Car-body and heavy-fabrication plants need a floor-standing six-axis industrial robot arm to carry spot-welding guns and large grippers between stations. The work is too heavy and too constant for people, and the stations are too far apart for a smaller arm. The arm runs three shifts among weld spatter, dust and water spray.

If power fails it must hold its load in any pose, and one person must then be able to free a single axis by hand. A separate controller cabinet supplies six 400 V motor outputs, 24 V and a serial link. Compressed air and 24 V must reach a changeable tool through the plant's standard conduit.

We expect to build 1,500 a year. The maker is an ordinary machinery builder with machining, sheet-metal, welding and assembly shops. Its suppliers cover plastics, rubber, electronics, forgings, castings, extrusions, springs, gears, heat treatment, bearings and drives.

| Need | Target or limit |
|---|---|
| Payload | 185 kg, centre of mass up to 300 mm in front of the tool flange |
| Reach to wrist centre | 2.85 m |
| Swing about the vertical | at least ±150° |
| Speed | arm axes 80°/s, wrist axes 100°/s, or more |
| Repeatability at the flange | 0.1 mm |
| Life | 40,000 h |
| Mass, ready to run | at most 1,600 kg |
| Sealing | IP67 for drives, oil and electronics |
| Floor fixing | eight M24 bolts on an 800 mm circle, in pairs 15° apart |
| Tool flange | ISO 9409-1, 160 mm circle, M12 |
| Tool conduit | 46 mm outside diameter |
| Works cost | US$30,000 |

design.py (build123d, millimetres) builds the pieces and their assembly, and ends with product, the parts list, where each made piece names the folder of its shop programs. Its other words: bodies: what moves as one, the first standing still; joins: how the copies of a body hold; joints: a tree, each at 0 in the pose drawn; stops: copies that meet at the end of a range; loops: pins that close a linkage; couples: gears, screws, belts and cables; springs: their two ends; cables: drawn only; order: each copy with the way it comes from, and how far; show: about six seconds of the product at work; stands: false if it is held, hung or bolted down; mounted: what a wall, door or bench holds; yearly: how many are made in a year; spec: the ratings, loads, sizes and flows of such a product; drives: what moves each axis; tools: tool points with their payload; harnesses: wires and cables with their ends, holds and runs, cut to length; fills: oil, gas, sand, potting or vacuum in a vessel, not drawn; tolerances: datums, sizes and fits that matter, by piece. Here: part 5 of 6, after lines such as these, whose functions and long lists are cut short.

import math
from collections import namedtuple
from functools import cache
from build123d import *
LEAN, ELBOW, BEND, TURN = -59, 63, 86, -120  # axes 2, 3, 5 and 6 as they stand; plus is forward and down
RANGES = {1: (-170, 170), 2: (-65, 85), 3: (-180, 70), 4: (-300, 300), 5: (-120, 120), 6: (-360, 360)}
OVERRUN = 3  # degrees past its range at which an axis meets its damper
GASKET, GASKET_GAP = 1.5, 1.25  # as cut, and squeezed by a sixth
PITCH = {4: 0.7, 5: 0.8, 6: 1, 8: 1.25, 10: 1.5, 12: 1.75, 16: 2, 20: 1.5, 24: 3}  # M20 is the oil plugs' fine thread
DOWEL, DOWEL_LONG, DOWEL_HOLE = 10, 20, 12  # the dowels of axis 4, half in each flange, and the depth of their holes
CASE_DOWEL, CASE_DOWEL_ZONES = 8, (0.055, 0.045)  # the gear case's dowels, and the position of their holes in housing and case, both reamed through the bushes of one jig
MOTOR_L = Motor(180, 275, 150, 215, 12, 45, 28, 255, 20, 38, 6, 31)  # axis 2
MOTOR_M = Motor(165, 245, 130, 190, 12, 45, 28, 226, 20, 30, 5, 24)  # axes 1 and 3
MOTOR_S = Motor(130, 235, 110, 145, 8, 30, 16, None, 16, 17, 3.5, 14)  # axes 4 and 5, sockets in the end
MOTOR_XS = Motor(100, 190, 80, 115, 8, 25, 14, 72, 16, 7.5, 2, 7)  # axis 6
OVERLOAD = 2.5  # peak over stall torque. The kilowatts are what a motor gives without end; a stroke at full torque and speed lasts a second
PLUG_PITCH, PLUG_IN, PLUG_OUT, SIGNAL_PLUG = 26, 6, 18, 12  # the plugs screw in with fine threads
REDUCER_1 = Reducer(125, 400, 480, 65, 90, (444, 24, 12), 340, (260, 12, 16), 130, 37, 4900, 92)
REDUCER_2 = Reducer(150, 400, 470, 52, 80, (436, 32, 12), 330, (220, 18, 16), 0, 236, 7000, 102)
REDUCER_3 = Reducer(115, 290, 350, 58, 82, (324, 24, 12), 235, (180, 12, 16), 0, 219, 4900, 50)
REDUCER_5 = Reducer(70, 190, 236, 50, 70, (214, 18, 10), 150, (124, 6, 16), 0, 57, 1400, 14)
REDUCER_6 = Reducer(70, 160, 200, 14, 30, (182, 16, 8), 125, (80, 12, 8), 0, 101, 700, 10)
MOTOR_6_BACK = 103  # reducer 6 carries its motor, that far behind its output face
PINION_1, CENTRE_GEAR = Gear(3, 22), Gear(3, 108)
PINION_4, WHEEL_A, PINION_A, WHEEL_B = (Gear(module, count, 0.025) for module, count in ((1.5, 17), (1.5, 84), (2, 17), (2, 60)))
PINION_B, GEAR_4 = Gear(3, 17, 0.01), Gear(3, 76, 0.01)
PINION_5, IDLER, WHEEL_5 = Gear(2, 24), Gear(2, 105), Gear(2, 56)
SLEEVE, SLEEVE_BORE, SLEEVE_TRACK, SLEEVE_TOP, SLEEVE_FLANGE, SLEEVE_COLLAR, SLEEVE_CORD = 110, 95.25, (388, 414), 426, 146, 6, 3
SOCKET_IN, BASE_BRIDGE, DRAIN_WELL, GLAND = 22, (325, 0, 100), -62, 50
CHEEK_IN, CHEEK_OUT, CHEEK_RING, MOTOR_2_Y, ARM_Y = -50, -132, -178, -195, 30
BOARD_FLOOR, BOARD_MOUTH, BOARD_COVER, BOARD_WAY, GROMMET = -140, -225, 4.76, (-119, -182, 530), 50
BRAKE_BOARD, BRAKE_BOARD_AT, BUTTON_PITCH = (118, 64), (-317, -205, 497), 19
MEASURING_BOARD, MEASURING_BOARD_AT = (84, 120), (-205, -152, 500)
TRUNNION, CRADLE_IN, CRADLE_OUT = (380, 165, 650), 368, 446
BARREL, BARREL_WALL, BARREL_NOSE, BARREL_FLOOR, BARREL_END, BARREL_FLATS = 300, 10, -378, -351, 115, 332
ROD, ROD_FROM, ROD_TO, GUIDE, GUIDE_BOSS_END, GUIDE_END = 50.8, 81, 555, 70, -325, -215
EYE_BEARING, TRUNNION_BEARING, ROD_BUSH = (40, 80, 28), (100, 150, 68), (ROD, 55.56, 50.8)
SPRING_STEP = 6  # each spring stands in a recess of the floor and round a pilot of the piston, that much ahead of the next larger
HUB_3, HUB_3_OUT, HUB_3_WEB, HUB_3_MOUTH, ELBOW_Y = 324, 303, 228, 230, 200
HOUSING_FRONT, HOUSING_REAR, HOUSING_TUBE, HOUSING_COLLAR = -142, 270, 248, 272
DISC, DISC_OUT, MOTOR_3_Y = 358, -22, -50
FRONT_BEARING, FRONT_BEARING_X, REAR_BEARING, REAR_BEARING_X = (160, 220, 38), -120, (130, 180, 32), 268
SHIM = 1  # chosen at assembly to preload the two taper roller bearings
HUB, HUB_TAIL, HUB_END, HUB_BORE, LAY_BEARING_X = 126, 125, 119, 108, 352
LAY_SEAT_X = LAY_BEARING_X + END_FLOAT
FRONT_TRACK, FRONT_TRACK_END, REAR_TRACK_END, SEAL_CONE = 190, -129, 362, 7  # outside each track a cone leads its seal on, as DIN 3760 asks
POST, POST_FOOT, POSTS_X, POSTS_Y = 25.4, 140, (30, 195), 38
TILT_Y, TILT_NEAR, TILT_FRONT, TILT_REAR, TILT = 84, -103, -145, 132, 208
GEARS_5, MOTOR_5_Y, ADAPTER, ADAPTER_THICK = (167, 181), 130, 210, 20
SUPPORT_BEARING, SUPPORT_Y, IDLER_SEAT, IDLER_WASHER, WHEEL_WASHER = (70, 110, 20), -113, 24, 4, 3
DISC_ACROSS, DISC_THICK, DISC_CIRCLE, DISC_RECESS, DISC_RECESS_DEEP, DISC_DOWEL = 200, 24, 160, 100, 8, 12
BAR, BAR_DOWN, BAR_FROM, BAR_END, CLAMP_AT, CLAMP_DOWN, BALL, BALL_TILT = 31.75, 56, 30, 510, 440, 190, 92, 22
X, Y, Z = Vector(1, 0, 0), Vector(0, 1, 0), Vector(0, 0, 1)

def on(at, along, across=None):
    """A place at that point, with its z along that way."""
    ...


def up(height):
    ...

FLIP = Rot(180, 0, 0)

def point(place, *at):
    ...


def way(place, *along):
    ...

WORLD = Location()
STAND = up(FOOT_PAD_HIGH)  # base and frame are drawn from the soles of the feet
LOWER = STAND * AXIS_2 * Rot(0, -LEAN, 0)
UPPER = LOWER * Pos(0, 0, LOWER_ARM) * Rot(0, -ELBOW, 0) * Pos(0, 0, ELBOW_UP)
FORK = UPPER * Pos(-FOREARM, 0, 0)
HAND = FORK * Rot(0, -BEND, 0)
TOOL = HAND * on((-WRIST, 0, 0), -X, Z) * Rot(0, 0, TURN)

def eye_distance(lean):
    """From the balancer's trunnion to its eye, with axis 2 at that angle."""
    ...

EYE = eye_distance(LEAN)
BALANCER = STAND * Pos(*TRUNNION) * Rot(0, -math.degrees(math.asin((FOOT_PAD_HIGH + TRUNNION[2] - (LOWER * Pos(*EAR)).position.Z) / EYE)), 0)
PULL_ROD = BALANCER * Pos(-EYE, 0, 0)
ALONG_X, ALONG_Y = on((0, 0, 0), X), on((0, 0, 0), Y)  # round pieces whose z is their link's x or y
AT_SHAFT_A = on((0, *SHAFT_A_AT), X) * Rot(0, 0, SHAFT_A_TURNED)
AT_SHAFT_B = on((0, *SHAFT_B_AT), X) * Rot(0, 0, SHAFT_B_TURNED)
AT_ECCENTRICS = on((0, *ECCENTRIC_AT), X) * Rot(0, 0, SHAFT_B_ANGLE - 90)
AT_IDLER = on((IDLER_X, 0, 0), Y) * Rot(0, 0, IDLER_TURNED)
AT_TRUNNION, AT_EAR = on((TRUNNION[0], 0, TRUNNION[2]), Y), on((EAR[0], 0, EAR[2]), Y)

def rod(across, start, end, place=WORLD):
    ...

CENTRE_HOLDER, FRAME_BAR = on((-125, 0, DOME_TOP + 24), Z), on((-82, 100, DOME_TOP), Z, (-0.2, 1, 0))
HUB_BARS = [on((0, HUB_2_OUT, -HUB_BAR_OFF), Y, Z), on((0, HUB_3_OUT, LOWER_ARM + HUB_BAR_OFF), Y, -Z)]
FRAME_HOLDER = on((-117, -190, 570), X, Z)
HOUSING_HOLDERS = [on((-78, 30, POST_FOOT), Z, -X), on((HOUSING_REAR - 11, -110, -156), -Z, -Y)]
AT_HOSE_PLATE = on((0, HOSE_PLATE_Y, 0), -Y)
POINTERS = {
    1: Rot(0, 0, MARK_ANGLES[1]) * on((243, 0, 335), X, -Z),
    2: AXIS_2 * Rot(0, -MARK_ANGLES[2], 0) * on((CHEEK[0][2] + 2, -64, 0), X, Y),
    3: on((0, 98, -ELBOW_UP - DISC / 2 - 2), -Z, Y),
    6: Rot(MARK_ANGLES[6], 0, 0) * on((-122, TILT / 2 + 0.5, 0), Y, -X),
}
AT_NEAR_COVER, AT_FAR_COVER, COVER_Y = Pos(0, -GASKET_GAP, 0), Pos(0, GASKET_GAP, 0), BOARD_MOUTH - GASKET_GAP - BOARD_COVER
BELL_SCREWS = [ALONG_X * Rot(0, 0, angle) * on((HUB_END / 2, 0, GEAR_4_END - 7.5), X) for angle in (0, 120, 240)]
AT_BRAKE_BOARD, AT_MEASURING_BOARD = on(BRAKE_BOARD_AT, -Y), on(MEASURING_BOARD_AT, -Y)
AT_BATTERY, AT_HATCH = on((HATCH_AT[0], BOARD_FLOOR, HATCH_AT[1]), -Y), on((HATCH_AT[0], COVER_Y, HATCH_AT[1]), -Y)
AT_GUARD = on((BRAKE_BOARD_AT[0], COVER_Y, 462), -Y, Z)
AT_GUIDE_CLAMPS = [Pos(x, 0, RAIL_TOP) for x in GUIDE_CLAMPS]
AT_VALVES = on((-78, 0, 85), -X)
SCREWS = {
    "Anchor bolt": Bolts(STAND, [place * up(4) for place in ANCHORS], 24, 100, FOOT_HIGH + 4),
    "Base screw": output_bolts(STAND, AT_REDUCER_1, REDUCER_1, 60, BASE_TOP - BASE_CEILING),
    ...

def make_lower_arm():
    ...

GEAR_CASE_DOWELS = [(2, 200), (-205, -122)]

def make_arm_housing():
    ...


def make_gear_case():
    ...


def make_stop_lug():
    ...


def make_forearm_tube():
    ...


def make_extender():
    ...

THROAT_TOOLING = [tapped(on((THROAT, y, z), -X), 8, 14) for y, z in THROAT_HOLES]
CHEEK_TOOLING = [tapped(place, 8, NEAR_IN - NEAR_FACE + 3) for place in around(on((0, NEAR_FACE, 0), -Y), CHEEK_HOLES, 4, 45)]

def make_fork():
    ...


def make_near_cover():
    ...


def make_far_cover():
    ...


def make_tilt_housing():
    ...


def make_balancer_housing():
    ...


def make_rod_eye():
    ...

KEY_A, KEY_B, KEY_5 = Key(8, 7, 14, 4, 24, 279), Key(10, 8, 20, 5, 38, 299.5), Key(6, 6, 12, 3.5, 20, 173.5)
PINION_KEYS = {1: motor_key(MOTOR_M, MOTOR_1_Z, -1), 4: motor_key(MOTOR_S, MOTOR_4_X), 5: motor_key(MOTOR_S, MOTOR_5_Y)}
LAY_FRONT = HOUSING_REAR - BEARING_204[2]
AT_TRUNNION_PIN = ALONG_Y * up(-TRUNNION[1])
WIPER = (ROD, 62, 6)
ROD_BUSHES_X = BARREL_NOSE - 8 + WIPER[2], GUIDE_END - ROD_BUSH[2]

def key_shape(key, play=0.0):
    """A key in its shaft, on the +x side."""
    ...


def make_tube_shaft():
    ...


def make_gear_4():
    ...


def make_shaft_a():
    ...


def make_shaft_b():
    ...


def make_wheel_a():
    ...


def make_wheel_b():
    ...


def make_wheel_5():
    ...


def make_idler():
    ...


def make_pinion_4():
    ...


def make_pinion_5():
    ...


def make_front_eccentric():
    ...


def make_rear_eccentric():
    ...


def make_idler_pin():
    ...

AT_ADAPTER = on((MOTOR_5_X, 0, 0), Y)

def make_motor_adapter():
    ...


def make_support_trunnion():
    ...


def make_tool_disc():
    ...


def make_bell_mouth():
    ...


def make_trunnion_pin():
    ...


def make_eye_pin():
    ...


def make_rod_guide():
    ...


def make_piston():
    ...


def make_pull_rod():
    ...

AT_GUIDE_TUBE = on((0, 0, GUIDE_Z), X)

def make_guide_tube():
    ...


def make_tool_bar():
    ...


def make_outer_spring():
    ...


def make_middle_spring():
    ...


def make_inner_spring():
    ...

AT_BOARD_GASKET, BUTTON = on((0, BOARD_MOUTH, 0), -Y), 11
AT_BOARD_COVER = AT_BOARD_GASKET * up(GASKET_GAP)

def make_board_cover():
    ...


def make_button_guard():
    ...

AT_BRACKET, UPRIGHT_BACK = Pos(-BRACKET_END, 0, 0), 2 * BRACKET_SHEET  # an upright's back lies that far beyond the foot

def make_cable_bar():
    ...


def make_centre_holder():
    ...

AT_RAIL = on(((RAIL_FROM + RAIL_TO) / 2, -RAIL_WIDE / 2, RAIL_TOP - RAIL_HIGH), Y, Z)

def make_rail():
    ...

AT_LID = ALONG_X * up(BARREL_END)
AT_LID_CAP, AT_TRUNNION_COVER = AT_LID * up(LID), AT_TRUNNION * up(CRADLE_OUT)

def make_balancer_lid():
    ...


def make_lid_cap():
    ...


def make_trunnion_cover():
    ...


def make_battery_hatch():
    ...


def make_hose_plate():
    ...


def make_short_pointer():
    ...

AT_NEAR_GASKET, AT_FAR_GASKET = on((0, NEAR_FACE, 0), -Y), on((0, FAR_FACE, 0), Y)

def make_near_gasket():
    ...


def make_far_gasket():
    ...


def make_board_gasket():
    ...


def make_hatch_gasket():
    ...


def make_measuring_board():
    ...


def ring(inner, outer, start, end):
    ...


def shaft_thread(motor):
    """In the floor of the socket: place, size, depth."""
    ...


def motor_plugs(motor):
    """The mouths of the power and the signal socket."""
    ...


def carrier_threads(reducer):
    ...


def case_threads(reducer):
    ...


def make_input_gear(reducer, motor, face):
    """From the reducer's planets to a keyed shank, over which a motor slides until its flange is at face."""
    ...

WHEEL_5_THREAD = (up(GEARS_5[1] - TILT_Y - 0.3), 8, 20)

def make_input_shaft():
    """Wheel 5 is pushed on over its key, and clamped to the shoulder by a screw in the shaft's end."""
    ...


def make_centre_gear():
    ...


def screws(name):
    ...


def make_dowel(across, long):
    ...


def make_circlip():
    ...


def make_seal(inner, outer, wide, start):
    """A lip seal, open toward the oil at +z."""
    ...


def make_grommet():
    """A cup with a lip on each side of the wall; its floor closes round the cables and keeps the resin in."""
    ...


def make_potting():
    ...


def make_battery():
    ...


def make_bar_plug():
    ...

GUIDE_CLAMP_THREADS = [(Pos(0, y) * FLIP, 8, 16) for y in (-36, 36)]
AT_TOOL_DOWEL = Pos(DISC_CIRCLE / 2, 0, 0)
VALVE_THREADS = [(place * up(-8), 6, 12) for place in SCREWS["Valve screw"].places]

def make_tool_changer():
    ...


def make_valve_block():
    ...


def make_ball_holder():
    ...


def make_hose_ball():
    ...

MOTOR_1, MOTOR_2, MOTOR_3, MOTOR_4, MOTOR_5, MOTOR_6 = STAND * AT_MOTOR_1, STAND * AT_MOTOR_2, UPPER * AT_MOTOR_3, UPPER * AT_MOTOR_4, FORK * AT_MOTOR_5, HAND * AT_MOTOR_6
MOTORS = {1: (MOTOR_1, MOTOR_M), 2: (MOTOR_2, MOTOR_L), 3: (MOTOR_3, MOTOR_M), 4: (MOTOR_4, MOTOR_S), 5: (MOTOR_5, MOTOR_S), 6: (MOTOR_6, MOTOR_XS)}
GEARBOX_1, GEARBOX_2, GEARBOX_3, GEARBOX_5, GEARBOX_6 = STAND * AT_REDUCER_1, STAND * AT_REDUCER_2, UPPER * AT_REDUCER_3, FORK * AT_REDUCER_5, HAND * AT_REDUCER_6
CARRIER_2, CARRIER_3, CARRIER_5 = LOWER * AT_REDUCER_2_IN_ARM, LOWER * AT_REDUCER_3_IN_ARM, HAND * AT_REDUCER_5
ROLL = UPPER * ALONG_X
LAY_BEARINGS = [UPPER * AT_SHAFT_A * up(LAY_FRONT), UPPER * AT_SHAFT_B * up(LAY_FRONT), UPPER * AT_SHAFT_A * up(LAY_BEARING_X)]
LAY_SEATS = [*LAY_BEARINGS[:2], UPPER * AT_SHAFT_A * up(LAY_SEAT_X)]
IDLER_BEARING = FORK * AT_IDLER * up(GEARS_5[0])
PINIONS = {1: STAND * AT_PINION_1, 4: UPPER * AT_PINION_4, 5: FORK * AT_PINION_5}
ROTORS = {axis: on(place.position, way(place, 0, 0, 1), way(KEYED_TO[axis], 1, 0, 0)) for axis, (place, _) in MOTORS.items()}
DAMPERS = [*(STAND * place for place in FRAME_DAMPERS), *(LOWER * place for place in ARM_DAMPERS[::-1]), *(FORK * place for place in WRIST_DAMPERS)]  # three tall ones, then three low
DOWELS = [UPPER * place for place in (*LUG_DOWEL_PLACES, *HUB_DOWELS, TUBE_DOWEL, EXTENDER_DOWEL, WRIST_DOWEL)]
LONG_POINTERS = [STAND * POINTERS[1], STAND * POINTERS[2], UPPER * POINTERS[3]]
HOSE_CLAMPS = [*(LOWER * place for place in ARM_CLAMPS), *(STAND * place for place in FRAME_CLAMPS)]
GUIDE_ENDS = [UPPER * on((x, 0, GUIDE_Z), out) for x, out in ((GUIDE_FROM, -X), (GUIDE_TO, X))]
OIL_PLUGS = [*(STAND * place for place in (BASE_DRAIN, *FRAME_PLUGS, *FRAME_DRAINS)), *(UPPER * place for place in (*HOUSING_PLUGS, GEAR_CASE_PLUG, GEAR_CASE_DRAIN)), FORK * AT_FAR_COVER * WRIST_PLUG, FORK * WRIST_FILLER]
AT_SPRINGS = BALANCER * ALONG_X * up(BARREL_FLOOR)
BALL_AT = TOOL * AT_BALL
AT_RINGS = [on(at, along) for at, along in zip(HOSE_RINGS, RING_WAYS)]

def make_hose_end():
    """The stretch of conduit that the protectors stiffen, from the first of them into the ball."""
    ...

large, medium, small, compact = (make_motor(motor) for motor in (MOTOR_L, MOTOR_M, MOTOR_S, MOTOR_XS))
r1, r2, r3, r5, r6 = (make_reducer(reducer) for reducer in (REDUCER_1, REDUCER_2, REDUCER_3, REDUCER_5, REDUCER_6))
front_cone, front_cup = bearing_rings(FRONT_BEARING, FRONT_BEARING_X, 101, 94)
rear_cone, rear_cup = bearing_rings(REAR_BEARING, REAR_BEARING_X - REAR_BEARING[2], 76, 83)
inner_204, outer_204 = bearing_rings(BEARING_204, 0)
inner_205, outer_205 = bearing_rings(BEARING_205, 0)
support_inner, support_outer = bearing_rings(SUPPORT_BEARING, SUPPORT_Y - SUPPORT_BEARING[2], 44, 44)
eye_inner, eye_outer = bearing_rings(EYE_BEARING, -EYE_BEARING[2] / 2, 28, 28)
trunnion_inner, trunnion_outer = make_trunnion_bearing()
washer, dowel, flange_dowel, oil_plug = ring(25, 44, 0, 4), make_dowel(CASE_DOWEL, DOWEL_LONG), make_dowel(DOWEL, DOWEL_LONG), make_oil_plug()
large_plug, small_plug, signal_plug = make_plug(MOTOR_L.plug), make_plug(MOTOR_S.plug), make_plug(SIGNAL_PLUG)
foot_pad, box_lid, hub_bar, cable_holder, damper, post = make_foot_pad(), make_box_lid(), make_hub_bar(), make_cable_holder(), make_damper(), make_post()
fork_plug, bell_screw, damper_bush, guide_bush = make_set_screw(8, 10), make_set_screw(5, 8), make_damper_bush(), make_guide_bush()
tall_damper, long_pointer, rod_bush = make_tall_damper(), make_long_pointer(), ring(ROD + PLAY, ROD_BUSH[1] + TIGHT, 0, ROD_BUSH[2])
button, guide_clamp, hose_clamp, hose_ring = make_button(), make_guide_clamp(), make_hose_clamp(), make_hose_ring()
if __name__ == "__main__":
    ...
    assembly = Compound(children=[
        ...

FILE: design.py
        STAND * AT_MEASURING_BOARD * make_measuring_board(),  # Measuring board-1
        STAND * AT_BATTERY * make_battery(),  # Battery-1
        STAND * on(BOARD_WAY, X) * make_grommet(),  # Cable grommet-1
        STAND * on(BOARD_WAY, X) * make_potting(),  # Cable potting-1
        STAND * AT_BOARD_GASKET * make_board_gasket(),  # Board gasket-1
        STAND * AT_BOARD_COVER * make_board_cover(),  # Board cover-1
        STAND * AT_GUARD * make_button_guard(),  # Button guard-1
        STAND * AT_HATCH * make_hatch_gasket(),  # Hatch gasket-1
        STAND * AT_HATCH * up(GASKET_GAP) * make_battery_hatch(),  # Battery hatch-1
        STAND * AT_HOSE_PLATE * make_hose_plate(),  # Hose plate-1
        *[place * long_pointer for place in LONG_POINTERS],  # Long pointer
        HAND * POINTERS[6] * make_short_pointer(),  # Short pointer-1
        STAND * CENTRE_HOLDER * AT_BRACKET * make_centre_holder(),  # Centre holder-1
        STAND * FRAME_BAR * AT_BRACKET * make_cable_bar(),  # Cable bar-1
        *[place * AT_BRACKET * cable_holder for place in (STAND * FRAME_HOLDER, *(UPPER * at for at in HOUSING_HOLDERS))],  # Cable holder
        *[place * tall_damper for place in DAMPERS[:3]],  # Tall damper
        *[place * damper for place in DAMPERS[3:]],  # Damper
        *[place * damper_bush for place in DAMPERS],  # Damper bush
        *[place * oil_plug for place in OIL_PLUGS],  # Oil plug
        LOWER * make_lower_arm(),  # Lower arm-1
        *[LOWER * place * AT_BRACKET * hub_bar for place in HUB_BARS],  # Hub bar
        BALANCER * make_balancer_housing(),  # Balancer housing-1
        BALANCER * ALONG_X * make_rod_guide(),  # Rod guide-1
        *[BALANCER * ALONG_X * up(x) * rod_bush for x in ROD_BUSHES_X],  # Rod bush
        BALANCER * ALONG_X * make_seal(*WIPER, BARREL_NOSE - 8),  # Rod wiper-1
        AT_SPRINGS * make_outer_spring(),  # Outer spring-1
        AT_SPRINGS * up(-SPRING_STEP) * make_middle_spring(),  # Middle spring-1
        AT_SPRINGS * up(-2 * SPRING_STEP) * make_inner_spring(),  # Inner spring-1
        BALANCER * AT_LID * make_balancer_lid(),  # Balancer lid-1
        BALANCER * AT_LID_CAP * make_lid_cap(),  # Lid cap-1
        PULL_ROD * ALONG_X * make_pull_rod(),  # Pull rod-1
        PULL_ROD * ALONG_X * make_piston(),  # Piston-1
        PULL_ROD * ALONG_X * up(ROD_FROM + 35) * rod(24, -60, 0),  # Eye stud-1
        PULL_ROD * make_rod_eye(),  # Rod eye-1
        PULL_ROD * ALONG_Y * eye_inner,  # Eye bearing inner-1
        PULL_ROD * ALONG_Y * eye_outer,  # Eye bearing outer-1
        PULL_ROD * ALONG_Y * up(EYE_BEARING[2] / 2) * make_circlip(),  # Eye circlip-1
        LOWER * AT_EAR * make_eye_pin(),  # Eye pin-1
        BALANCER * AT_TRUNNION_PIN * make_trunnion_pin(),  # Trunnion pin-1
        STAND * AT_TRUNNION * trunnion_inner,  # Trunnion bearing inner-1
        STAND * AT_TRUNNION * trunnion_outer,  # Trunnion bearing outer-1
        STAND * AT_TRUNNION_COVER * make_trunnion_cover(),  # Trunnion cover-1
        UPPER * make_arm_housing(),  # Arm housing-1
        UPPER * make_gear_case(),  # Gear case-1
        UPPER * make_stop_lug(),  # Stop lug-1
        *[place * up(-DOWEL_LONG / 2) * flange_dowel for place in DOWELS],  # Flange dowel
        *[ROLL * Pos(y, z, HOUSING_REAR - DOWEL_LONG / 2) * dowel for y, z in GEAR_CASE_DOWELS],  # Gear case dowel
        ROLL * front_cone,  # Front bearing cone-1
        ROLL * front_cup,  # Front bearing cup-1
        ROLL * rear_cone,  # Rear bearing cone-1
        ROLL * rear_cup,  # Rear bearing cup-1
        ROLL * ring(REAR_BEARING[0] + 0.2, 150, REAR_BEARING_X, REAR_BEARING_X + SHIM),  # Preload shim-1
        ROLL * make_seal(FRONT_TRACK, FRONT_BEARING[1], 12, HOUSING_FRONT + 1),  # Front seal-1
        ROLL * FLIP * make_seal(HUB_TAIL, 150, 12, -366),  # Rear seal-1
        *[place * inner_204 for place in LAY_BEARINGS],  # Lay bearing inner
        *[place * outer_204 for place in LAY_SEATS],  # Lay bearing outer
        UPPER * AT_SHAFT_B * up(LAY_BEARING_X) * inner_205,  # Pinion bearing inner-1
        UPPER * AT_SHAFT_B * up(LAY_SEAT_X) * outer_205,  # Pinion bearing outer-1
        UPPER * AT_ECCENTRICS * up(LAY_FRONT) * make_front_eccentric(),  # Front eccentric-1
        UPPER * AT_ECCENTRICS * up(LAY_SEAT_X) * make_rear_eccentric(),  # Rear eccentric-1
        PINIONS[4] * make_pinion_4(),  # Pinion 4-1
        UPPER * AT_SHAFT_A * make_shaft_a(),  # Shaft A-1
        UPPER * AT_SHAFT_A * key_shape(KEY_A),  # Key A-1
        UPPER * AT_SHAFT_A * make_wheel_a(),  # Wheel A-1
        UPPER * AT_SHAFT_B * make_shaft_b(),  # Shaft B-1
        UPPER * AT_SHAFT_B * key_shape(KEY_B),  # Key B-1
        UPPER * AT_SHAFT_B * make_wheel_b(),  # Wheel B-1
        ROLL * make_gear_4(),  # Gear 4-1
        ROLL * make_bell_mouth(),  # Bell mouth-1
        *[UPPER * place * up(-0.3) * bell_screw for place in BELL_SCREWS],  # Bell mouth screw
        ROLL * make_tube_shaft(),  # Tube shaft-1
        UPPER * make_forearm_tube(),  # Forearm tube-1
        UPPER * make_extender(),  # Extender-1
        FORK * make_fork(),  # Fork-1
        *[FORK * hole.place * fork_plug for hole in THROAT_TOOLING + CHEEK_TOOLING],  # Fork plug
        FORK * AT_NEAR_GASKET * make_near_gasket(),  # Near gasket-1
        FORK * AT_NEAR_COVER * make_near_cover(),  # Near cover-1
        FORK * AT_FAR_GASKET * make_far_gasket(),  # Far gasket-1
        FORK * AT_FAR_COVER * make_far_cover(),  # Far cover-1
        FORK * AT_ADAPTER * make_motor_adapter(),  # Motor adapter-1
        PINIONS[5] * make_pinion_5(),  # Pinion 5-1
        FORK * AT_IDLER * make_idler_pin(),  # Idler pin-1
        FORK * AT_IDLER * make_idler(),  # Idler-1
        IDLER_BEARING * inner_204,  # Idler bearing inner-1
        IDLER_BEARING * outer_204,  # Idler bearing outer-1
        FORK * AT_IDLER * ring(8.4, 23, GEARS_5[1], GEARS_5[1] + IDLER_WASHER),  # Idler washer-1
        FORK * ALONG_Y * make_wheel_5(),  # Wheel 5-1
        FORK * ALONG_Y * key_shape(KEY_5),  # Key 5-1
        FORK * ALONG_Y * ring(9, 28, GEARS_5[1], GEARS_5[1] + WHEEL_WASHER),  # Wheel washer-1
        FORK * ALONG_Y * support_inner,  # Support bearing inner-1
        FORK * ALONG_Y * support_outer,  # Support bearing outer-1
        HAND * ALONG_Y * make_support_trunnion(),  # Support trunnion-1
        HAND * make_tilt_housing(),  # Tilt housing-1
        TOOL * make_tool_disc(),  # Tool disc-1
        TOOL * AT_TOOL_DOWEL * up(-12) * make_dowel(DISC_DOWEL, 24),  # Tool dowel-1
        TOOL * make_tool_changer(),  # Tool changer-1
        TOOL * AT_VALVES * make_valve_block(),  # Valve block-1
        TOOL * on((0, 0, BAR_DOWN), X) * make_tool_bar(),  # Tool bar-1
        TOOL * on((BAR_END, 0, BAR_DOWN), X) * make_bar_plug(),  # Bar plug-1
        TOOL * make_ball_holder(),  # Ball holder-1

        BALL_AT * make_hose_ball(),  # Hose ball-1
        WORLD * make_hose_end(),  # Hose end-1
        *[place * hose_ring for place in AT_RINGS],  # Hose ring
        *[UPPER * Pos(x, y, POST_FOOT) * post for x in POSTS_X for y in (-POSTS_Y, POSTS_Y)],  # Post
        UPPER * AT_RAIL * make_rail(),  # Rail-1
        *[UPPER * place * guide_clamp for place in AT_GUIDE_CLAMPS],  # Guide clamp
        UPPER * AT_GUIDE_TUBE * make_guide_tube(),  # Guide tube-1
        *[place * guide_bush for place in GUIDE_ENDS],  # Guide bush
        *[place * hose_clamp for place in HOSE_CLAMPS],  # Hose clamp
        *[MOTORS[axis][0] * motor_plugs(MOTORS[axis][1])[0] * large_plug for axis in (1, 2, 3)],  # Large power plug
        *[MOTORS[axis][0] * motor_plugs(MOTORS[axis][1])[0] * small_plug for axis in (4, 5, 6)],  # Small power plug
        *[place * motor_plugs(motor)[1] * signal_plug for place, motor in MOTORS.values()],  # Signal plug
        MOTOR_2 * large.housing,  # Large motor housing-1
        MOTOR_2 * large.stator,  # Large motor stator-1
        ROTORS[2] * large.rotor,  # Large motor rotor-1
        MOTOR_2 * large.brake,  # Large motor brake-1
        MOTOR_2 * large.resolver,  # Large motor resolver-1
        MOTOR_2 * large.cap,  # Large motor cap-1
        MOTOR_2 * large.o_ring,  # Large motor O-ring-1
        *[MOTOR_2 * at * large.bearing for at in large.bearings_at],  # Large motor bearing
        *[place * medium.housing for place in (MOTOR_1, MOTOR_3)],  # Medium motor housing
        *[place * medium.stator for place in (MOTOR_1, MOTOR_3)],  # Medium motor stator
        *[ROTORS[axis] * medium.rotor for axis in (1, 3)],  # Medium motor rotor
        *[place * medium.brake for place in (MOTOR_1, MOTOR_3)],  # Medium motor brake
        *[place * medium.resolver for place in (MOTOR_1, MOTOR_3)],  # Medium motor resolver
        *[place * medium.cap for place in (MOTOR_1, MOTOR_3)],  # Medium motor cap
        *[place * medium.o_ring for place in (MOTOR_1, MOTOR_3)],  # Medium motor O-ring
        *[place * at * medium.bearing for place in (MOTOR_1, MOTOR_3) for at in medium.bearings_at],  # Medium motor bearing
        *[place * small.housing for place in (MOTOR_4, MOTOR_5)],  # Small motor housing
        *[place * small.stator for place in (MOTOR_4, MOTOR_5)],  # Small motor stator
        *[ROTORS[axis] * small.rotor for axis in (4, 5)],  # Small motor rotor
        *[place * small.brake for place in (MOTOR_4, MOTOR_5)],  # Small motor brake
        *[place * small.resolver for place in (MOTOR_4, MOTOR_5)],  # Small motor resolver
        *[place * small.cap for place in (MOTOR_4, MOTOR_5)],  # Small motor cap
        *[place * small.o_ring for place in (MOTOR_4, MOTOR_5)],  # Small motor O-ring
        *[place * at * small.bearing for place in (MOTOR_4, MOTOR_5) for at in small.bearings_at],  # Small motor bearing
        MOTOR_6 * compact.housing,  # Compact motor housing-1
        MOTOR_6 * compact.stator,  # Compact motor stator-1
        ROTORS[6] * compact.rotor,  # Compact motor rotor-1
        MOTOR_6 * compact.brake,  # Compact motor brake-1
        MOTOR_6 * compact.resolver,  # Compact motor resolver-1
        MOTOR_6 * compact.cap,  # Compact motor cap-1
        MOTOR_6 * compact.o_ring,  # Compact motor O-ring-1
        *[MOTOR_6 * at * compact.bearing for at in compact.bearings_at],  # Compact motor bearing
        GEARBOX_1 * r1.case,  # Reducer 1 case-1
        GEARBOX_1 * r1.seal,  # Reducer 1 seal-1
        GEARBOX_1 * r1.o_ring,  # Reducer 1 O-ring-1
        *[GEARBOX_1 * at * r1.bearing for at in r1.bearings_at],  # Reducer 1 bearing
        GEARBOX_1 * r1.carrier,  # Reducer 1 carrier-1
        *[GEARBOX_1 * at * r1.disc for at in r1.discs_at],  # Reducer 1 disc
        *[GEARBOX_1 * at * r1.crank for at in r1.cranks_at],  # Reducer 1 crank
        GEARBOX_2 * r2.case,  # Reducer 2 case-1
        GEARBOX_2 * r2.seal,  # Reducer 2 seal-1
        GEARBOX_2 * r2.o_ring,  # Reducer 2 O-ring-1
        *[GEARBOX_2 * at * r2.bearing for at in r2.bearings_at],  # Reducer 2 bearing
        CARRIER_2 * r2.carrier,  # Reducer 2 carrier-1
        *[CARRIER_2 * at * r2.disc for at in r2.discs_at],  # Reducer 2 disc
        *[CARRIER_2 * at * r2.crank for at in r2.cranks_at],  # Reducer 2 crank
        GEARBOX_3 * r3.case,  # Reducer 3 case-1
        GEARBOX_3 * r3.seal,  # Reducer 3 seal-1
        GEARBOX_3 * r3.o_ring,  # Reducer 3 O-ring-1
        *[GEARBOX_3 * at * r3.bearing for at in r3.bearings_at],  # Reducer 3 bearing
        CARRIER_3 * r3.carrier,  # Reducer 3 carrier-1
        *[CARRIER_3 * at * r3.disc for at in r3.discs_at],  # Reducer 3 disc
        *[CARRIER_3 * at * r3.crank for at in r3.cranks_at],  # Reducer 3 crank
        GEARBOX_5 * r5.case,  # Reducer 5 case-1
        GEARBOX_5 * r5.seal,  # Reducer 5 seal-1
        GEARBOX_5 * r5.o_ring,  # Reducer 5 O-ring-1
        *[GEARBOX_5 * at * r5.bearing for at in r5.bearings_at],  # Reducer 5 bearing
        CARRIER_5 * r5.carrier,  # Reducer 5 carrier-1
        *[CARRIER_5 * at * r5.disc for at in r5.discs_at],  # Reducer 5 disc
        *[CARRIER_5 * at * r5.crank for at in r5.cranks_at],  # Reducer 5 crank
        GEARBOX_6 * r6.case,  # Reducer 6 case-1
        GEARBOX_6 * r6.seal,  # Reducer 6 seal-1
        GEARBOX_6 * r6.o_ring,  # Reducer 6 O-ring-1
        *[GEARBOX_6 * at * r6.bearing for at in r6.bearings_at],  # Reducer 6 bearing
        GEARBOX_6 * r6.carrier,  # Reducer 6 carrier-1
        *[GEARBOX_6 * at * r6.disc for at in r6.discs_at],  # Reducer 6 disc
        *[GEARBOX_6 * at * r6.crank for at in r6.cranks_at],  # Reducer 6 crank
        GEARBOX_1 * make_centre_gear(),  # Reducer 1 input-1
        GEARBOX_2 * make_input_gear(REDUCER_2, MOTOR_L, ARM_Y - MOTOR_2_Y),  # Reducer 2 input-1
        GEARBOX_3 * make_input_gear(REDUCER_3, MOTOR_M, ELBOW_Y - MOTOR_3_Y),  # Reducer 3 input-1
        FORK * ALONG_Y * up(TILT_Y) * make_input_shaft(),  # Reducer 5 input-1
        GEARBOX_6 * make_input_gear(REDUCER_6, MOTOR_XS, MOTOR_6_BACK),  # Reducer 6 input-1
        *screws("Anchor bolt"),  # Anchor bolt
        *screws("Base screw"),  # Base screw
        *screws("Sleeve screw"),  # Sleeve screw
        *screws("Bottom screw"),  # Bottom screw
        *screws("Box screw"),  # Box screw
        *screws("Box lid screw"),  # Box lid screw
        *screws("Socket screw"),  # Socket screw
        *screws("Earth screw"),  # Earth screw
        *screws("Reducer 1 screw"),  # Reducer 1 screw
        *screws("Stop pin screw"),  # Stop pin screw
        *screws("Motor 1 screw"),  # Motor 1 screw
        *screws("Reducer 2 screw"),  # Reducer 2 screw
        *screws("Motor 2 screw"),  # Motor 2 screw
        *screws("Trunnion cover screw"),  # Trunnion cover screw
        *screws("Board screw"),  # Board screw
        *screws("Battery screw"),  # Battery screw
        *screws("Board cover screw"),  # Board cover screw
        *screws("Guard screw"),  # Guard screw
        *screws("Frame bracket screw"),  # Frame bracket screw
        *screws("Frame damper screw"),  # Frame damper screw
        *screws("Shoulder screw"),  # Shoulder screw
        *screws("Elbow screw"),  # Elbow screw
        *screws("Eye pin screw"),  # Eye pin screw
        *screws("Hub bar screw"),  # Hub bar screw
        *screws("Arm damper screw"),  # Arm damper screw
        *screws("Arm clamp screw"),  # Arm clamp screw
        *screws("Trunnion screw"),  # Trunnion screw
        *screws("Lid screw"),  # Lid screw
        *screws("Lid cap screw"),  # Lid cap screw
        *screws("Guide screw"),  # Guide screw
        *screws("Piston screw"),  # Piston screw
        *screws("Reducer 3 screw"),  # Reducer 3 screw
        *screws("Motor 3 screw"),  # Motor 3 screw
        *screws("Motor 4 screw"),  # Motor 4 screw
        *screws("Gear case screw"),  # Gear case screw
        *screws("Lug screw"),  # Lug screw
        *screws("Housing bracket screw"),  # Housing bracket screw
        *screws("Rail screw"),  # Rail screw
        *screws("Guide clamp screw"),  # Guide clamp screw
        *screws("Gear hub screw"),  # Gear hub screw
        *screws("Tube screw"),  # Tube screw
        *screws("Extender screw"),  # Extender screw
        *screws("Wrist screw"),  # Wrist screw
        *screws("Reducer 5 screw"),  # Reducer 5 screw
        *screws("Adapter screw"),  # Adapter screw
        *screws("Motor 5 screw"),  # Motor 5 screw
        *screws("Near cover screw"),  # Near cover screw
        *screws("Far cover screw"),  # Far cover screw
        *screws("Idler screw"),  # Idler screw
        *screws("Wheel 5 screw"),  # Wheel 5 screw
        *screws("Tilt screw"),  # Tilt screw
        *screws("Reducer 6 screw"),  # Reducer 6 screw
        *screws("Motor 6 screw"),  # Motor 6 screw
        *screws("Disc screw"),  # Disc screw
        *screws("Tool screw"),  # Tool screw
        *screws("Valve screw"),  # Valve screw
        *screws("Hatch screw"),  # Hatch screw
        *screws("Hose plate screw"),  # Hose plate screw
        *screws("Plate clamp screw"),  # Plate clamp screw
        *screws("Cradle clamp screw"),  # Cradle clamp screw
        *screws("Frame pointer screw"),  # Frame pointer screw
        *screws("Elbow pointer screw"),  # Elbow pointer screw
        *screws("Wrist pointer screw"),  # Wrist pointer screw
        *screws("Pinion 1 screw"),  # Pinion 1 screw
        *screws("Pinion 4 screw"),  # Pinion 4 screw
        *screws("Pinion 5 screw"),  # Pinion 5 screw
        *screws("Wrist damper screw"),  # Wrist damper screw
        *screws("Guide tube screw"),  # Guide tube screw
    ])


# ================================================================ product
ORANGE, CONDUIT_FINISH, IRON, GEAR_STEEL = "#e4561c paint", "#3a3438 plastic", "ductile iron", "case-hardening steel 16MnCr5"
MADE = {
    (IRON, ORANGE): ["Base", "Frame", "Lower arm", "Arm housing", "Forearm tube", "Extender", "Tilt housing", "Balancer housing", "Rod eye", "Stop lug"],
    ("aluminium A356", ORANGE): ["Fork", "Gear case", "Near cover", "Far cover"],
    (GEAR_STEEL, "steel"): ["Gear 4", "Shaft A", "Shaft B", "Wheel A", "Wheel B", "Wheel 5", "Idler", "Pinion 1", "Pinion 4", "Pinion 5"],
    ("alloy steel 42CrMo4", "steel"): ["Tool disc", "Trunnion pin", "Eye pin", "Idler pin", "Support trunnion"],
    ("alloy steel 42CrMo4", ORANGE): ["Stop pin"],
    ("steel C45", ORANGE): ["Tube shaft"],
    ("steel C45", "steel"): ["Piston", "Front eccentric", "Rear eccentric"],
    ("steel C45", "blackened steel"): ["Cable sleeve", "Rod guide"],
    ("hardened shaft steel", "chrome"): ["Pull rod"],
    ("mild steel S235", ORANGE): ["Board cover", "Balancer lid", "Lid cap", "Trunnion cover", "Cable holder", "Centre holder", "Cable bar", "Hub bar", "Battery hatch"],
    ("mild steel S235", "zinc steel"): ["Post", "Tool bar"],
    ("mild steel S235", "#d9ddd2 paint"): ["Foot pad"],
    ("mild steel S235", "dark grey paint"): ["Button guard", "Hose plate"],
    ("galvanised steel DX51D", "zinc steel"): ["Box wall", "Box lid", "Rail", "Long pointer", "Short pointer", "Bottom plate"],
    ("aluminium 6061-T6", "aluminium"): ["Motor adapter"],
    ("aluminium 6061-T6", "black paint"): ["Guide tube"],
    ("spring steel", "blackened steel"): ["Outer spring", "Middle spring", "Inner spring"],
    ("acetal (POM)", "white plastic"): ["Bell mouth"],
    ("rubber NBR", "black rubber"): ["Damper", "Near gasket", "Far gasket", "Board gasket", "Tall damper", "Hatch gasket"],
    ("FR4", "green plastic"): ["Brake board", "Measuring board"],
}
MOTOR_NAMES = {MOTOR_L: "Large motor", MOTOR_M: "Medium motor", MOTOR_S: "Small motor", MOTOR_XS: "Compact motor"}
MOTOR_COPY = {1: 1, 2: 1, 3: 2, 4: 1, 5: 2, 6: 1}
REDUCERS = {1: REDUCER_1, 2: REDUCER_2, 3: REDUCER_3, 5: REDUCER_5, 6: REDUCER_6}
# part: share of the unit's mass for each copy, material, finish
MOTOR_PARTS = {"housing": (0.22, "aluminium", ORANGE), "stator": (0.39, "copper", "copper"), "rotor": (0.208, "steel", "steel"), "brake": (0.115, "steel", "blackened steel"),
               "resolver": (0.01, "steel", "zinc steel"), "cap": (0.045, "aluminium", ORANGE), "O-ring": (0.0002, "rubber NBR", "black rubber"), "bearing": (0.006, "steel", "steel")}
REDUCER_PARTS = {"case": (0.245, "steel", ORANGE), "seal": (0.002, "rubber FKM", "black rubber"), "O-ring": (0.0001, "rubber NBR", "black rubber"), "bearing": (0.03, "steel", "steel"),
                 "carrier": (0.36, "steel", "blackened steel"), "disc": (0.14, "steel", "steel"), "crank": (0.015, "steel", "steel"), "input": (0.006, "steel", "steel")}


def thread(place, size, deep, pitch=None, male=False):
    return {"male": male, "d": size, "pitch": pitch or PITCH[size], "from": point(place, 0, 0, 0), "to": point(place, 0, 0, -deep)}


def bought(name, material, grams, finish="steel", holes=(), male=()):
    listed = [thread(*hole) for hole in holes] + [thread(*stud, male=True) for stud in male]
    return {"bought": name, "material": material, "finish": finish, "grams": round(grams), **({"threads": listed} if listed else {})}


def bearing(name, parts, sold_as, grams, inner_share=0.5):
    return {f"{name} {part}": bought(sold_as, "bearing steel 100Cr6", grams * share) for part, share in zip(parts, (inner_share, 1 - inner_share))}


def motor_pieces(motor):
    name = (f"AC servo motor {motor.kw} kW 400 V, {motor.torque} N m at stall, {OVERLOAD * motor.torque:g} N m peak, up to 4000 rpm, flange {motor.size}, "
            "with resolver, thermistor, 24 V holding brake and keyed hollow shaft end")
    holes = {"housing" if motor is MOTOR_XS else "cap": [(place, size, PLUG_IN + 2, 1.5) for place, size in zip(motor_plugs(motor), (motor.plug, SIGNAL_PLUG))], "rotor": [shaft_thread(motor)]}
    return {f"{MOTOR_NAMES[motor]} {part}": bought(name, material, 1000 * motor.kg * share, finish, holes.get(part, ())) for part, (share, material, finish) in MOTOR_PARTS.items()}


def reducer_pieces(axis):
    reducer = REDUCERS[axis]
    name = f"two-stage cycloidal reducer {reducer.ratio}:1, {reducer.torque} N m, with main bearings" + (", hollow" if reducer.bore else ", sealed and filled" if reducer is REDUCER_6 else "")
    holes = {"case": case_threads(reducer), "carrier": carrier_threads(reducer), "input": [WHEEL_5_THREAD] if reducer is REDUCER_5 else []}
    return {f"Reducer {axis} {part}": bought(name, material, 1000 * reducer.kg * share, finish, holes.get(part, ())) for part, (share, material, finish) in REDUCER_PARTS.items()}


def screw_piece(name):
    bolts = SCREWS[name]
    painted = name.startswith(("Reducer", "Motor", "Extender", "Wrist", "Lid", "Board cover", "Trunnion cover", "Hatch"))
    standard = f"{'ISO4017' if bolts.size == 24 else 'ISO4762'} M{bolts.size}x{bolts.length}"
    return {"bought": standard, "finish": ORANGE if painted else "blackened steel"}


PIECES = {name: {"folder": name.lower().replace(" ", "_"), "material": material, "finish": finish} for (material, finish), names in MADE.items() for name in names}
PIECES |= {name: screw_piece(name) for name in SCREWS}
PIECES |= {name: piece for motor in MOTOR_NAMES for name, piece in motor_pieces(motor).items()}
PIECES |= {name: piece for axis in REDUCERS for name, piece in reducer_pieces(axis).items()}
PIECES |= {
    **bearing("Front bearing", ("cone", "cup"), "taper roller bearing 32932, 160 x 220 x 38", 4200),
    **bearing("Rear bearing", ("cone", "cup"), "taper roller bearing 32926, 130 x 180 x 32", 2400),
    **bearing("Support bearing", ("inner", "outer"), "sealed ball bearing 6014-2RS, 70 x 110 x 20", 620),
    **bearing("Eye bearing", ("inner", "outer"), "sealed spherical roller bearing BS2-2208-2RS, 40 x 80 x 28", 580),
    **bearing("Trunnion bearing", ("inner", "outer"), "sealed double-row taper roller bearing unit 100 x 150 x 68, inner ring 78 wide", 4300),
    **bearing("Lay bearing", ("inner", "outer"), "cylindrical roller bearing NJ 204 E, 20 x 47 x 14", 110, 0.3),
    **bearing("Pinion bearing", ("inner", "outer"), "cylindrical roller bearing NJ 205 E, 25 x 52 x 15", 140, 0.3),
    **{f"Idler bearing {part}": {"bought": "BEARING 6204"} for part in ("inner", "outer")},
    "Preload shim": bought("ground bearing shim 130 x 150 x 1", "steel", 34),
    "Wheel washer": bought("large washer ISO 7094 9 x 28 x 3", "steel", 13),
    "Idler washer": bought("hardened thick washer DIN 6340 8.4 x 23 x 4", "steel", 11),
    "Damper bush": bought("flanged spacer bush 6.6 x 9 x 3.2", "steel", 1, "zinc steel"),
    "Sleeve O-ring": {"bought": f"ORING {SLEEVE}x{SLEEVE_CORD}"},
    "Bell mouth screw": {"bought": "ISO4026 M5x8"},
    "Box lid nut": {"bought": "CLINCH M5"},
    "Socket nut": {"bought": "CLINCH M4"},
    "Tool dowel": {"bought": "ISO2338 12x24"},
    "Guide bush": bought("ribbed edge protection bush for tube 88.9 x 3", "TPE", 80, "black rubber"),
    "Bar plug": bought("ribbed end plug for tube 31.75 x 3", "TPE", 8, "black rubber"),
    "Conduit gland": bought("conduit fitting NW 36, M50x1.5", "PA6", 45, "black plastic", male=[(WORLD, GLAND, 16, 1.5)]),
    "Gland nut": bought("lock nut M50x1.5", "PA6", 12, "black plastic", [(up(6), GLAND, 6, 1.5)]),
    "Front seal": bought("radial shaft seal 190 x 220 x 12", "rubber FKM", 190, "black rubber"),
    "Rear seal": bought("radial shaft seal 125 x 150 x 12", "rubber FKM", 110, "black rubber"),
    "Sleeve seal": bought("radial shaft seal 110 x 130 x 12", "rubber FKM", 80, "black rubber"),
    "Rod wiper": bought("rod wiper 50.8 x 62 x 6", "rubber NBR", 8, "black rubber"),
    "Cable grommet": bought("split cable entry grommet 50 with potting cup", "rubber EPDM", 30, "black rubber"),
    "Cable potting": bought("soft polyurethane potting resin, poured between the cables", "TPU", 16, "black rubber"),
    "Rod bush": bought("PTFE-lined wrapped steel bush 50.8 x 55.56 x 50.8, runs dry", "steel", 150, "zinc steel"),
    "Eye circlip": bought("bore circlip DIN 472 80 x 2.5, groove 83.5 x 2.65", "spring steel", 24, "blackened steel") | {"flexible": True},
    "Earth lock nut": bought("serrated flange nut M6, class 8, zinc plated, DIN 6923", "steel", 3, "zinc steel", [(up(6), 6, 6)]),
    "Flange dowel": {"bought": f"ISO2338 {DOWEL}x{DOWEL_LONG}"},
    "Anchor washer": {"bought": "ISO7089 M24", "finish": "blackened steel"},
    "Earth nut": {"bought": "ISO4032 M6"},
    "Fork plug": {"bought": "ISO4026 M8x10"},
    "Eye stud": {"bought": "ROD M24x60"},
    "Gear case dowel": {"bought": f"ISO2338 {CASE_DOWEL}x{DOWEL_LONG}"},
    **{name: bought(f"parallel key DIN6885 A {key.wide} x {key.high} x {key.long}", "steel C45", key.wide * key.high * key.long / 145)
       for name, key in (("Key A", KEY_A), ("Key B", KEY_B), ("Key 5", KEY_5), ("Large pinion key", PINION_KEYS[1]), ("Small pinion key", PINION_KEYS[4]))},
    "Oil plug": bought("screw plug DIN908 M20x1.5, hexagon socket 10, with sealant on its thread", "steel", 42, "blackened steel", male=[(WORLD, 20, 14)]),
    **{name: bought(f"spacer bolt M4 x {high}, male and female", "brass", 0.3 * high, "brass", [(up(high), 4, 8)], [(WORLD, 4, 6)])
       for name, high in (("Long standoff", BOARD_FLOOR - BRAKE_BOARD_AT[1]), ("Short standoff", BOARD_FLOOR - MEASURING_BOARD_AT[1]))},
    "Power socket": bought("heavy-duty modular wall coupler 24B, IP67 on both sides, 12 poles 690 V 40 A, 18 poles 500 V 16 A and leading earth contact", "aluminium", 420, "grey paint"),
    "Signal socket": bought("M23 wall coupler, IP67 on both sides, 12 poles", "brass", 70, "nickel"),
    "Large power plug": bought("screw-in motor connector M20x1.5, 6 poles, 630 V 35 A, to 6 mm2", "brass", 55, ORANGE, male=[(WORLD, MOTOR_L.plug, PLUG_IN, 1.5)]),
    "Small power plug": bought("screw-in motor connector M16x1.5, 6 poles, 630 V 14 A", "brass", 30, ORANGE, male=[(WORLD, MOTOR_S.plug, PLUG_IN, 1.5)]),
    "Signal plug": bought("screw-in resolver connector M12x1.5, 12 poles", "brass", 14, ORANGE, male=[(WORLD, SIGNAL_PLUG, PLUG_IN, 1.5)]),
    "Battery": bought("lithium back-up battery pack 7.2 V 2.6 Ah with fuse, holder and lead", "ABS", 90, "blue plastic"),
    "Brake button": bought("sealed push button for boards, 12 x 12, 24 V 3 A, long cap", "PA6", 4, "black plastic"),
    "Guide clamp": bought("tube clamp 88.9 with two M8 inserts", "PA6", 260, "black plastic", GUIDE_CLAMP_THREADS),
    "Hose clamp": bought("conduit holder NW 36", "PA6", 150, "black plastic"),
    **{name: bought("corrugated conduit NW 36 with ball end and five protectors", "PA6", grams, finish)
       for name, grams, finish in (("Hose end", 200, CONDUIT_FINISH), ("Hose ring", 70, "#8b8f93 plastic"), ("Hose ball", 480, "#b5365a plastic"))},
    "Ball holder": bought("bar clamp 32 with ball socket clamp", "aluminium", 1300, "black paint"),
    "Tool changer": bought("pneumatic tool changer, robot side, ISO 9409-1-160, with bar clamp", "aluminium", 7500, "#2b2d30 paint", VALVE_THREADS),
    "Valve block": bought("pneumatic valve block, four stations, 24 V", "aluminium", 1400, "aluminium"),
}


def copies(name, *numbers):
    return [f"{name}-{k}" for k in numbers]


def each(name, count):
    return copies(name, *range(1, count + 1))


def one(*names):
    return [f"{name}-1" for name in names]


def screwed(*names):
    return [copy for name in names for copy in each(f"{name} screw", len(SCREWS[f"{name} screw"].places))]


def motor_part(axis, part):
    return f"{MOTOR_NAMES[MOTORS[axis][1]]} {part}-{MOTOR_COPY[axis]}"


def motor_body(axis):
    bearings = copies(f"{MOTOR_NAMES[MOTORS[axis][1]]} bearing", 2 * MOTOR_COPY[axis] - 1, 2 * MOTOR_COPY[axis])
    return [motor_part(axis, part) for part in ("housing", "stator", "brake", "resolver", "cap", "O-ring")] + bearings


def plugs(axis):
    return [f"Large power plug-{axis}" if axis < 4 else f"Small power plug-{axis - 3}", f"Signal plug-{axis}"]


def fitted_motor(axis):
    return [*motor_body(axis), *screwed(f"Motor {axis}"), *plugs(axis)]


def reducer_case(axis):
    return [*one(*(f"Reducer {axis} {part}" for part in ("case", "seal", "O-ring"))), *each(f"Reducer {axis} bearing", 2)]


def reducer_carrier(axis):
    return [f"Reducer {axis} carrier-1", *each(f"Reducer {axis} disc", 2), *each(f"Reducer {axis} crank", 3)]


BODIES = {
    "base": one("Base"),
    "frame": [*one("Frame", "Sleeve seal", "Stop pin", "Brake board", "Measuring board", "Battery", "Cable grommet", "Board gasket", "Board cover", "Button guard", "Cable holder", "Centre holder", "Cable bar", "Trunnion bearing outer", "Trunnion cover"),
              *one("Cable potting", "Hatch gasket", "Battery hatch", "Hose plate"), *each("Long pointer", 2), *copies("Hose clamp", 3, 4), *screwed("Hatch", "Hose plate", "Plate clamp", "Cradle clamp", "Frame pointer"),
              *reducer_case(1), *reducer_case(2), *fitted_motor(1), *fitted_motor(2), *each("Long standoff", 4), *each("Short standoff", 4), *each("Brake button", 6), *each("Tall damper", 2), *each("Damper bush", 2),
              *copies("Oil plug", 2, 3, 4, 5, 6), *screwed("Reducer 1", "Reducer 2", "Stop pin", "Trunnion cover", "Board", "Battery", "Board cover", "Guard", "Frame bracket", "Frame damper")],
    "lower arm": [*one("Lower arm", "Eye pin", "Eye bearing inner", "Damper"), *reducer_carrier(2), *reducer_carrier(3), *each("Hub bar", 2), "Tall damper-3", *copies("Damper bush", 3, 4), *each("Hose clamp", 2),
                  *screwed("Shoulder", "Elbow", "Eye pin", "Hub bar", "Arm damper", "Arm clamp")],
    "arm housing": [*one("Arm housing", "Gear case", "Front bearing cup", "Rear bearing cup", "Front seal", "Rear seal", "Pinion bearing outer", "Rail", "Guide tube"), *reducer_case(3), *fitted_motor(3), *fitted_motor(4),
                    *each("Lay bearing outer", 3), *each("Guide bush", 2), *each("Gear case dowel", 2), *each("Post", 4), *each("Guide clamp", 2), *copies("Cable holder", 2, 3), *copies("Oil plug", 7, 8, 9, 10),
                    *one("Stop lug", "Front eccentric", "Rear eccentric"), *each("Flange dowel", 2), "Long pointer-3",
                    *screwed("Lug", "Reducer 3", "Gear case", "Housing bracket", "Rail", "Guide clamp", "Guide tube", "Elbow pointer")],
    "forearm": [*one("Tube shaft", "Gear 4", "Bell mouth", "Front bearing cone", "Rear bearing cone", "Forearm tube", "Extender", "Fork", "Near cover", "Far cover", "Motor adapter", "Idler pin", "Support bearing outer"),
                *one("Preload shim", "Idler bearing inner", "Idler washer", "Near gasket", "Far gasket"), *copies("Oil plug", 11, 12), *each("Fork plug", 8), *each("Bell mouth screw", 3), *reducer_case(5), *fitted_motor(5),
                *copies("Flange dowel", 3, 4, 5, 6, 7), *copies("Damper", 2, 3), *copies("Damper bush", 5, 6),
                *screwed("Gear hub", "Tube", "Extender", "Wrist", "Reducer 5", "Adapter", "Idler", "Near cover", "Far cover", "Wrist damper")],
    "hand": [*one("Tilt housing", "Support trunnion", "Support bearing inner", "Short pointer"), *reducer_carrier(5), *reducer_case(6), *fitted_motor(6), *screwed("Tilt", "Reducer 6", "Wrist pointer")],
    "flange": [*one("Tool disc", "Tool dowel", "Tool changer", "Valve block", "Tool bar", "Bar plug", "Ball holder", "Hose ball", "Hose end"), *each("Hose ring", 5), *reducer_carrier(6), *screwed("Disc", "Tool", "Valve")],
    "balancer": [*one("Balancer housing", "Rod guide", "Rod wiper", "Outer spring", "Middle spring", "Inner spring", "Balancer lid", "Lid cap", "Trunnion pin", "Trunnion bearing inner"),
                 *each("Rod bush", 2), *screwed("Lid", "Lid cap", "Guide", "Trunnion")],
    "pull rod": [*one("Pull rod", "Piston", "Eye stud", "Rod eye", "Eye bearing outer", "Eye circlip"), *screwed("Piston")],
    "centre gear": one("Reducer 1 input"),
    "rotor 1": [motor_part(1, "rotor"), "Pinion 1-1", "Large pinion key-1", *screwed("Pinion 1")],
    "rotor 2": [motor_part(2, "rotor"), "Reducer 2 input-1", "Large pinion key-2"],
    "rotor 3": [motor_part(3, "rotor"), "Reducer 3 input-1", "Large pinion key-3"],
    "shaft B": [*one("Shaft B", "Key B", "Wheel B", "Pinion bearing inner"), "Lay bearing inner-2"],
    "shaft A": [*one("Shaft A", "Key A", "Wheel A"), *copies("Lay bearing inner", 1, 3)],
    "rotor 4": [motor_part(4, "rotor"), "Pinion 4-1", "Small pinion key-1", *screwed("Pinion 4")],
    "input 5": [*one("Reducer 5 input", "Key 5", "Wheel 5", "Wheel washer"), *screwed("Wheel 5")],
    "idler": one("Idler", "Idler bearing outer"),
    "rotor 5": [motor_part(5, "rotor"), "Pinion 5-1", "Small pinion key-2", *screwed("Pinion 5")],
    "rotor 6": [motor_part(6, "rotor"), "Reducer 6 input-1", "Small pinion key-3"],
}
PRESSED = [
    one("Sleeve O-ring", "Base"), one("Sleeve seal", "Frame"), one("Trunnion bearing outer", "Frame"), one("Tool dowel", "Tool disc"), one("Bar plug", "Tool bar"),
    one("Rod wiper", "Rod guide"), one("Eye bearing outer", "Rod eye"), one("Front bearing cup", "Arm housing"), one("Rear bearing cup", "Arm housing"), one("Front seal", "Arm housing"),
    one("Rear seal", "Gear case"), one("Front bearing cone", "Tube shaft"), one("Rear bearing cone", "Gear 4"), one("Wheel A", "Shaft A"), one("Wheel B", "Shaft B"),
    one("Pinion bearing inner", "Shaft B"), one("Pinion bearing outer", "Rear eccentric"), one("Idler pin", "Fork"), one("Support bearing outer", "Fork"),
    one("Support bearing inner", "Support trunnion"), one("Support trunnion", "Tilt housing"), one("Idler bearing inner", "Idler pin"), one("Idler bearing outer", "Idler"),
    *([f"Gear case dowel-{k}", "Arm housing-1"] for k in (1, 2)),
    *([f"Lay bearing inner-{k}", f"{shaft}-1"] for k, shaft in enumerate(("Shaft A", "Shaft B", "Shaft A"), 1)),
    *([f"Lay bearing outer-{k}", f"{seat}-1"] for k, seat in enumerate(("Arm housing", "Front eccentric", "Gear case"), 1)),
    one("Front eccentric", "Arm housing"), one("Rear eccentric", "Gear case"), *([bush, "Rod guide-1"] for bush in each("Rod bush", 2)),
    *([f"Flange dowel-{k}", f"{seat}-1"] for k, seat in enumerate(("Arm housing", "Arm housing", "Tube shaft", "Tube shaft", "Tube shaft", "Forearm tube", "Extender"), 1)),
    *([nut, "Box wall-1"] for nut in each("Box lid nut", 8) + each("Socket nut", 8)),
    *([bush, "Guide tube-1"] for bush in each("Guide bush", 2)),
]
CLAMPED = [one("Tool bar", "Tool changer"), one("Ball holder", "Tool bar"), one("Hose ball", "Ball holder"), *([clamp, "Guide tube-1"] for clamp in each("Guide clamp", 2))]


def hinge(name, base, moves, place, span=None, after=None):
    return {"name": name, "type": "hinge", "on": base, "moves": moves, "at": point(place, 0, 0, 0), "axis": way(place, 0, 0, 1), **({"range": span} if span else {}), **({"after": after} if after else {})}


def travel(axis, pose=0):
    return [end - pose for end in RANGES[axis]]


EYE_SHORTEST, EYE_LONGEST = min(map(eye_distance, range(*RANGES[2]))), max(map(eye_distance, RANGES[2]))
# The upper arm swings right over only with the lower arm raised: leant back, it would meet the balancer. The controller
# keeps the axes out of such poses, and those where the tool meets the robot; nothing locks them
JOINTS = [
    hinge("axis 1", "base", "frame", GEARBOX_1, travel(1)),
    hinge("axis 2", "frame", "lower arm", GEARBOX_2, travel(2, LEAN)),
    hinge("axis 3", "lower arm", "arm housing", GEARBOX_3, travel(3, ELBOW), {"axis 2": -LEAN}),
    hinge("axis 4", "arm housing", "forearm", ROLL * up(FRONT_BEARING_X) * FLIP, travel(4)),
    hinge("axis 5", "forearm", "hand", GEARBOX_5 * FLIP, travel(5, BEND)),
    hinge("axis 6", "hand", "flange", GEARBOX_6 * FLIP, travel(6, TURN)),
    hinge("balancer", "frame", "balancer", STAND * AT_TRUNNION * up(CRADLE_OUT - 30), [-8, 45]),
    {"name": "pull rod", "type": "slide", "on": "balancer", "moves": "pull rod", "at": point(BALANCER, BARREL_FLOOR, 0, 0), "axis": way(BALANCER, -1, 0, 0), "range": [round(EYE_SHORTEST - EYE - 1), round(EYE_LONGEST - EYE + 1)]},
    hinge("centre gear", "frame", "centre gear", GEARBOX_1 * up(REDUCER_1.length)),
    hinge("rotor 1", "frame", "rotor 1", MOTOR_1 * FLIP),
    hinge("rotor 2", "frame", "rotor 2", MOTOR_2 * FLIP),
    hinge("rotor 3", "arm housing", "rotor 3", MOTOR_3 * FLIP),
    hinge("shaft B", "arm housing", "shaft B", LAY_BEARINGS[1] * FLIP),
    hinge("shaft A", "arm housing", "shaft A", LAY_BEARINGS[0] * FLIP),
    hinge("rotor 4", "arm housing", "rotor 4", MOTOR_4 * FLIP),
    hinge("input 5", "forearm", "input 5", GEARBOX_5 * up(REDUCER_5.length) * FLIP),
    hinge("idler", "forearm", "idler", IDLER_BEARING * FLIP),
    hinge("rotor 5", "forearm", "rotor 5", MOTOR_5 * FLIP),
    hinge("rotor 6", "hand", "rotor 6", MOTOR_6),
]
STOPS = [
    (2, LEAN, RANGES[2][1] + OVERRUN, ["Lower arm-1", "Tall damper-1"]), (2, LEAN, RANGES[2][0] - OVERRUN, ["Lower arm-1", "Tall damper-2"]),
    (3, ELBOW, RANGES[3][1] + OVERRUN, ["Stop lug-1", "Damper-1"]), (3, ELBOW, RANGES[3][0] - OVERRUN, ["Stop lug-1", "Tall damper-3"]),
    (5, BEND, RANGES[5][1] + OVERRUN, ["Tilt housing-1", "Damper-2"]), (5, BEND, RANGES[5][0] - OVERRUN, ["Tilt housing-1", "Damper-3"]),
]


def reduced(follows, axis):
    return {"follows": follows, "drive": f"axis {axis}", "ratio": REDUCERS[axis].ratio, "between": one(f"Reducer {axis} input", f"Reducer {axis} carrier"), "unit": True}


def geared(follows, drive, gear, driver, *between):
    return {"follows": follows, "drive": drive, "ratio": -driver.teeth / gear.teeth, "between": one(*between)}


COUPLES = [
    reduced("centre gear", 1), reduced("rotor 2", 2), reduced("rotor 3", 3), reduced("input 5", 5), reduced("rotor 6", 6),
    geared("rotor 1", "centre gear", PINION_1, CENTRE_GEAR, "Pinion 1", "Reducer 1 input"),
    geared("shaft B", "axis 4", PINION_B, GEAR_4, "Shaft B", "Gear 4"),
    geared("shaft A", "shaft B", PINION_A, WHEEL_B, "Shaft A", "Wheel B"),
    geared("rotor 4", "shaft A", PINION_4, WHEEL_A, "Pinion 4", "Wheel A"),
    geared("idler", "input 5", IDLER, WHEEL_5, "Idler", "Wheel 5"),
    geared("rotor 5", "idler", PINION_5, IDLER, "Pinion 5", "Idler"),
]
RATIOS = {axis: reducer.ratio for axis, reducer in REDUCERS.items()}
RATIOS[1] *= CENTRE_GEAR.teeth / PINION_1.teeth
RATIOS[4] = GEAR_4.teeth / PINION_B.teeth * WHEEL_B.teeth / PINION_A.teeth * WHEEL_A.teeth / PINION_4.teeth
RATIOS[5] *= WHEEL_5.teeth / PINION_5.teeth
SPEEDS = {1: 100, 2: 90, 3: 90, 4: 170, 5: 120, 6: 190}
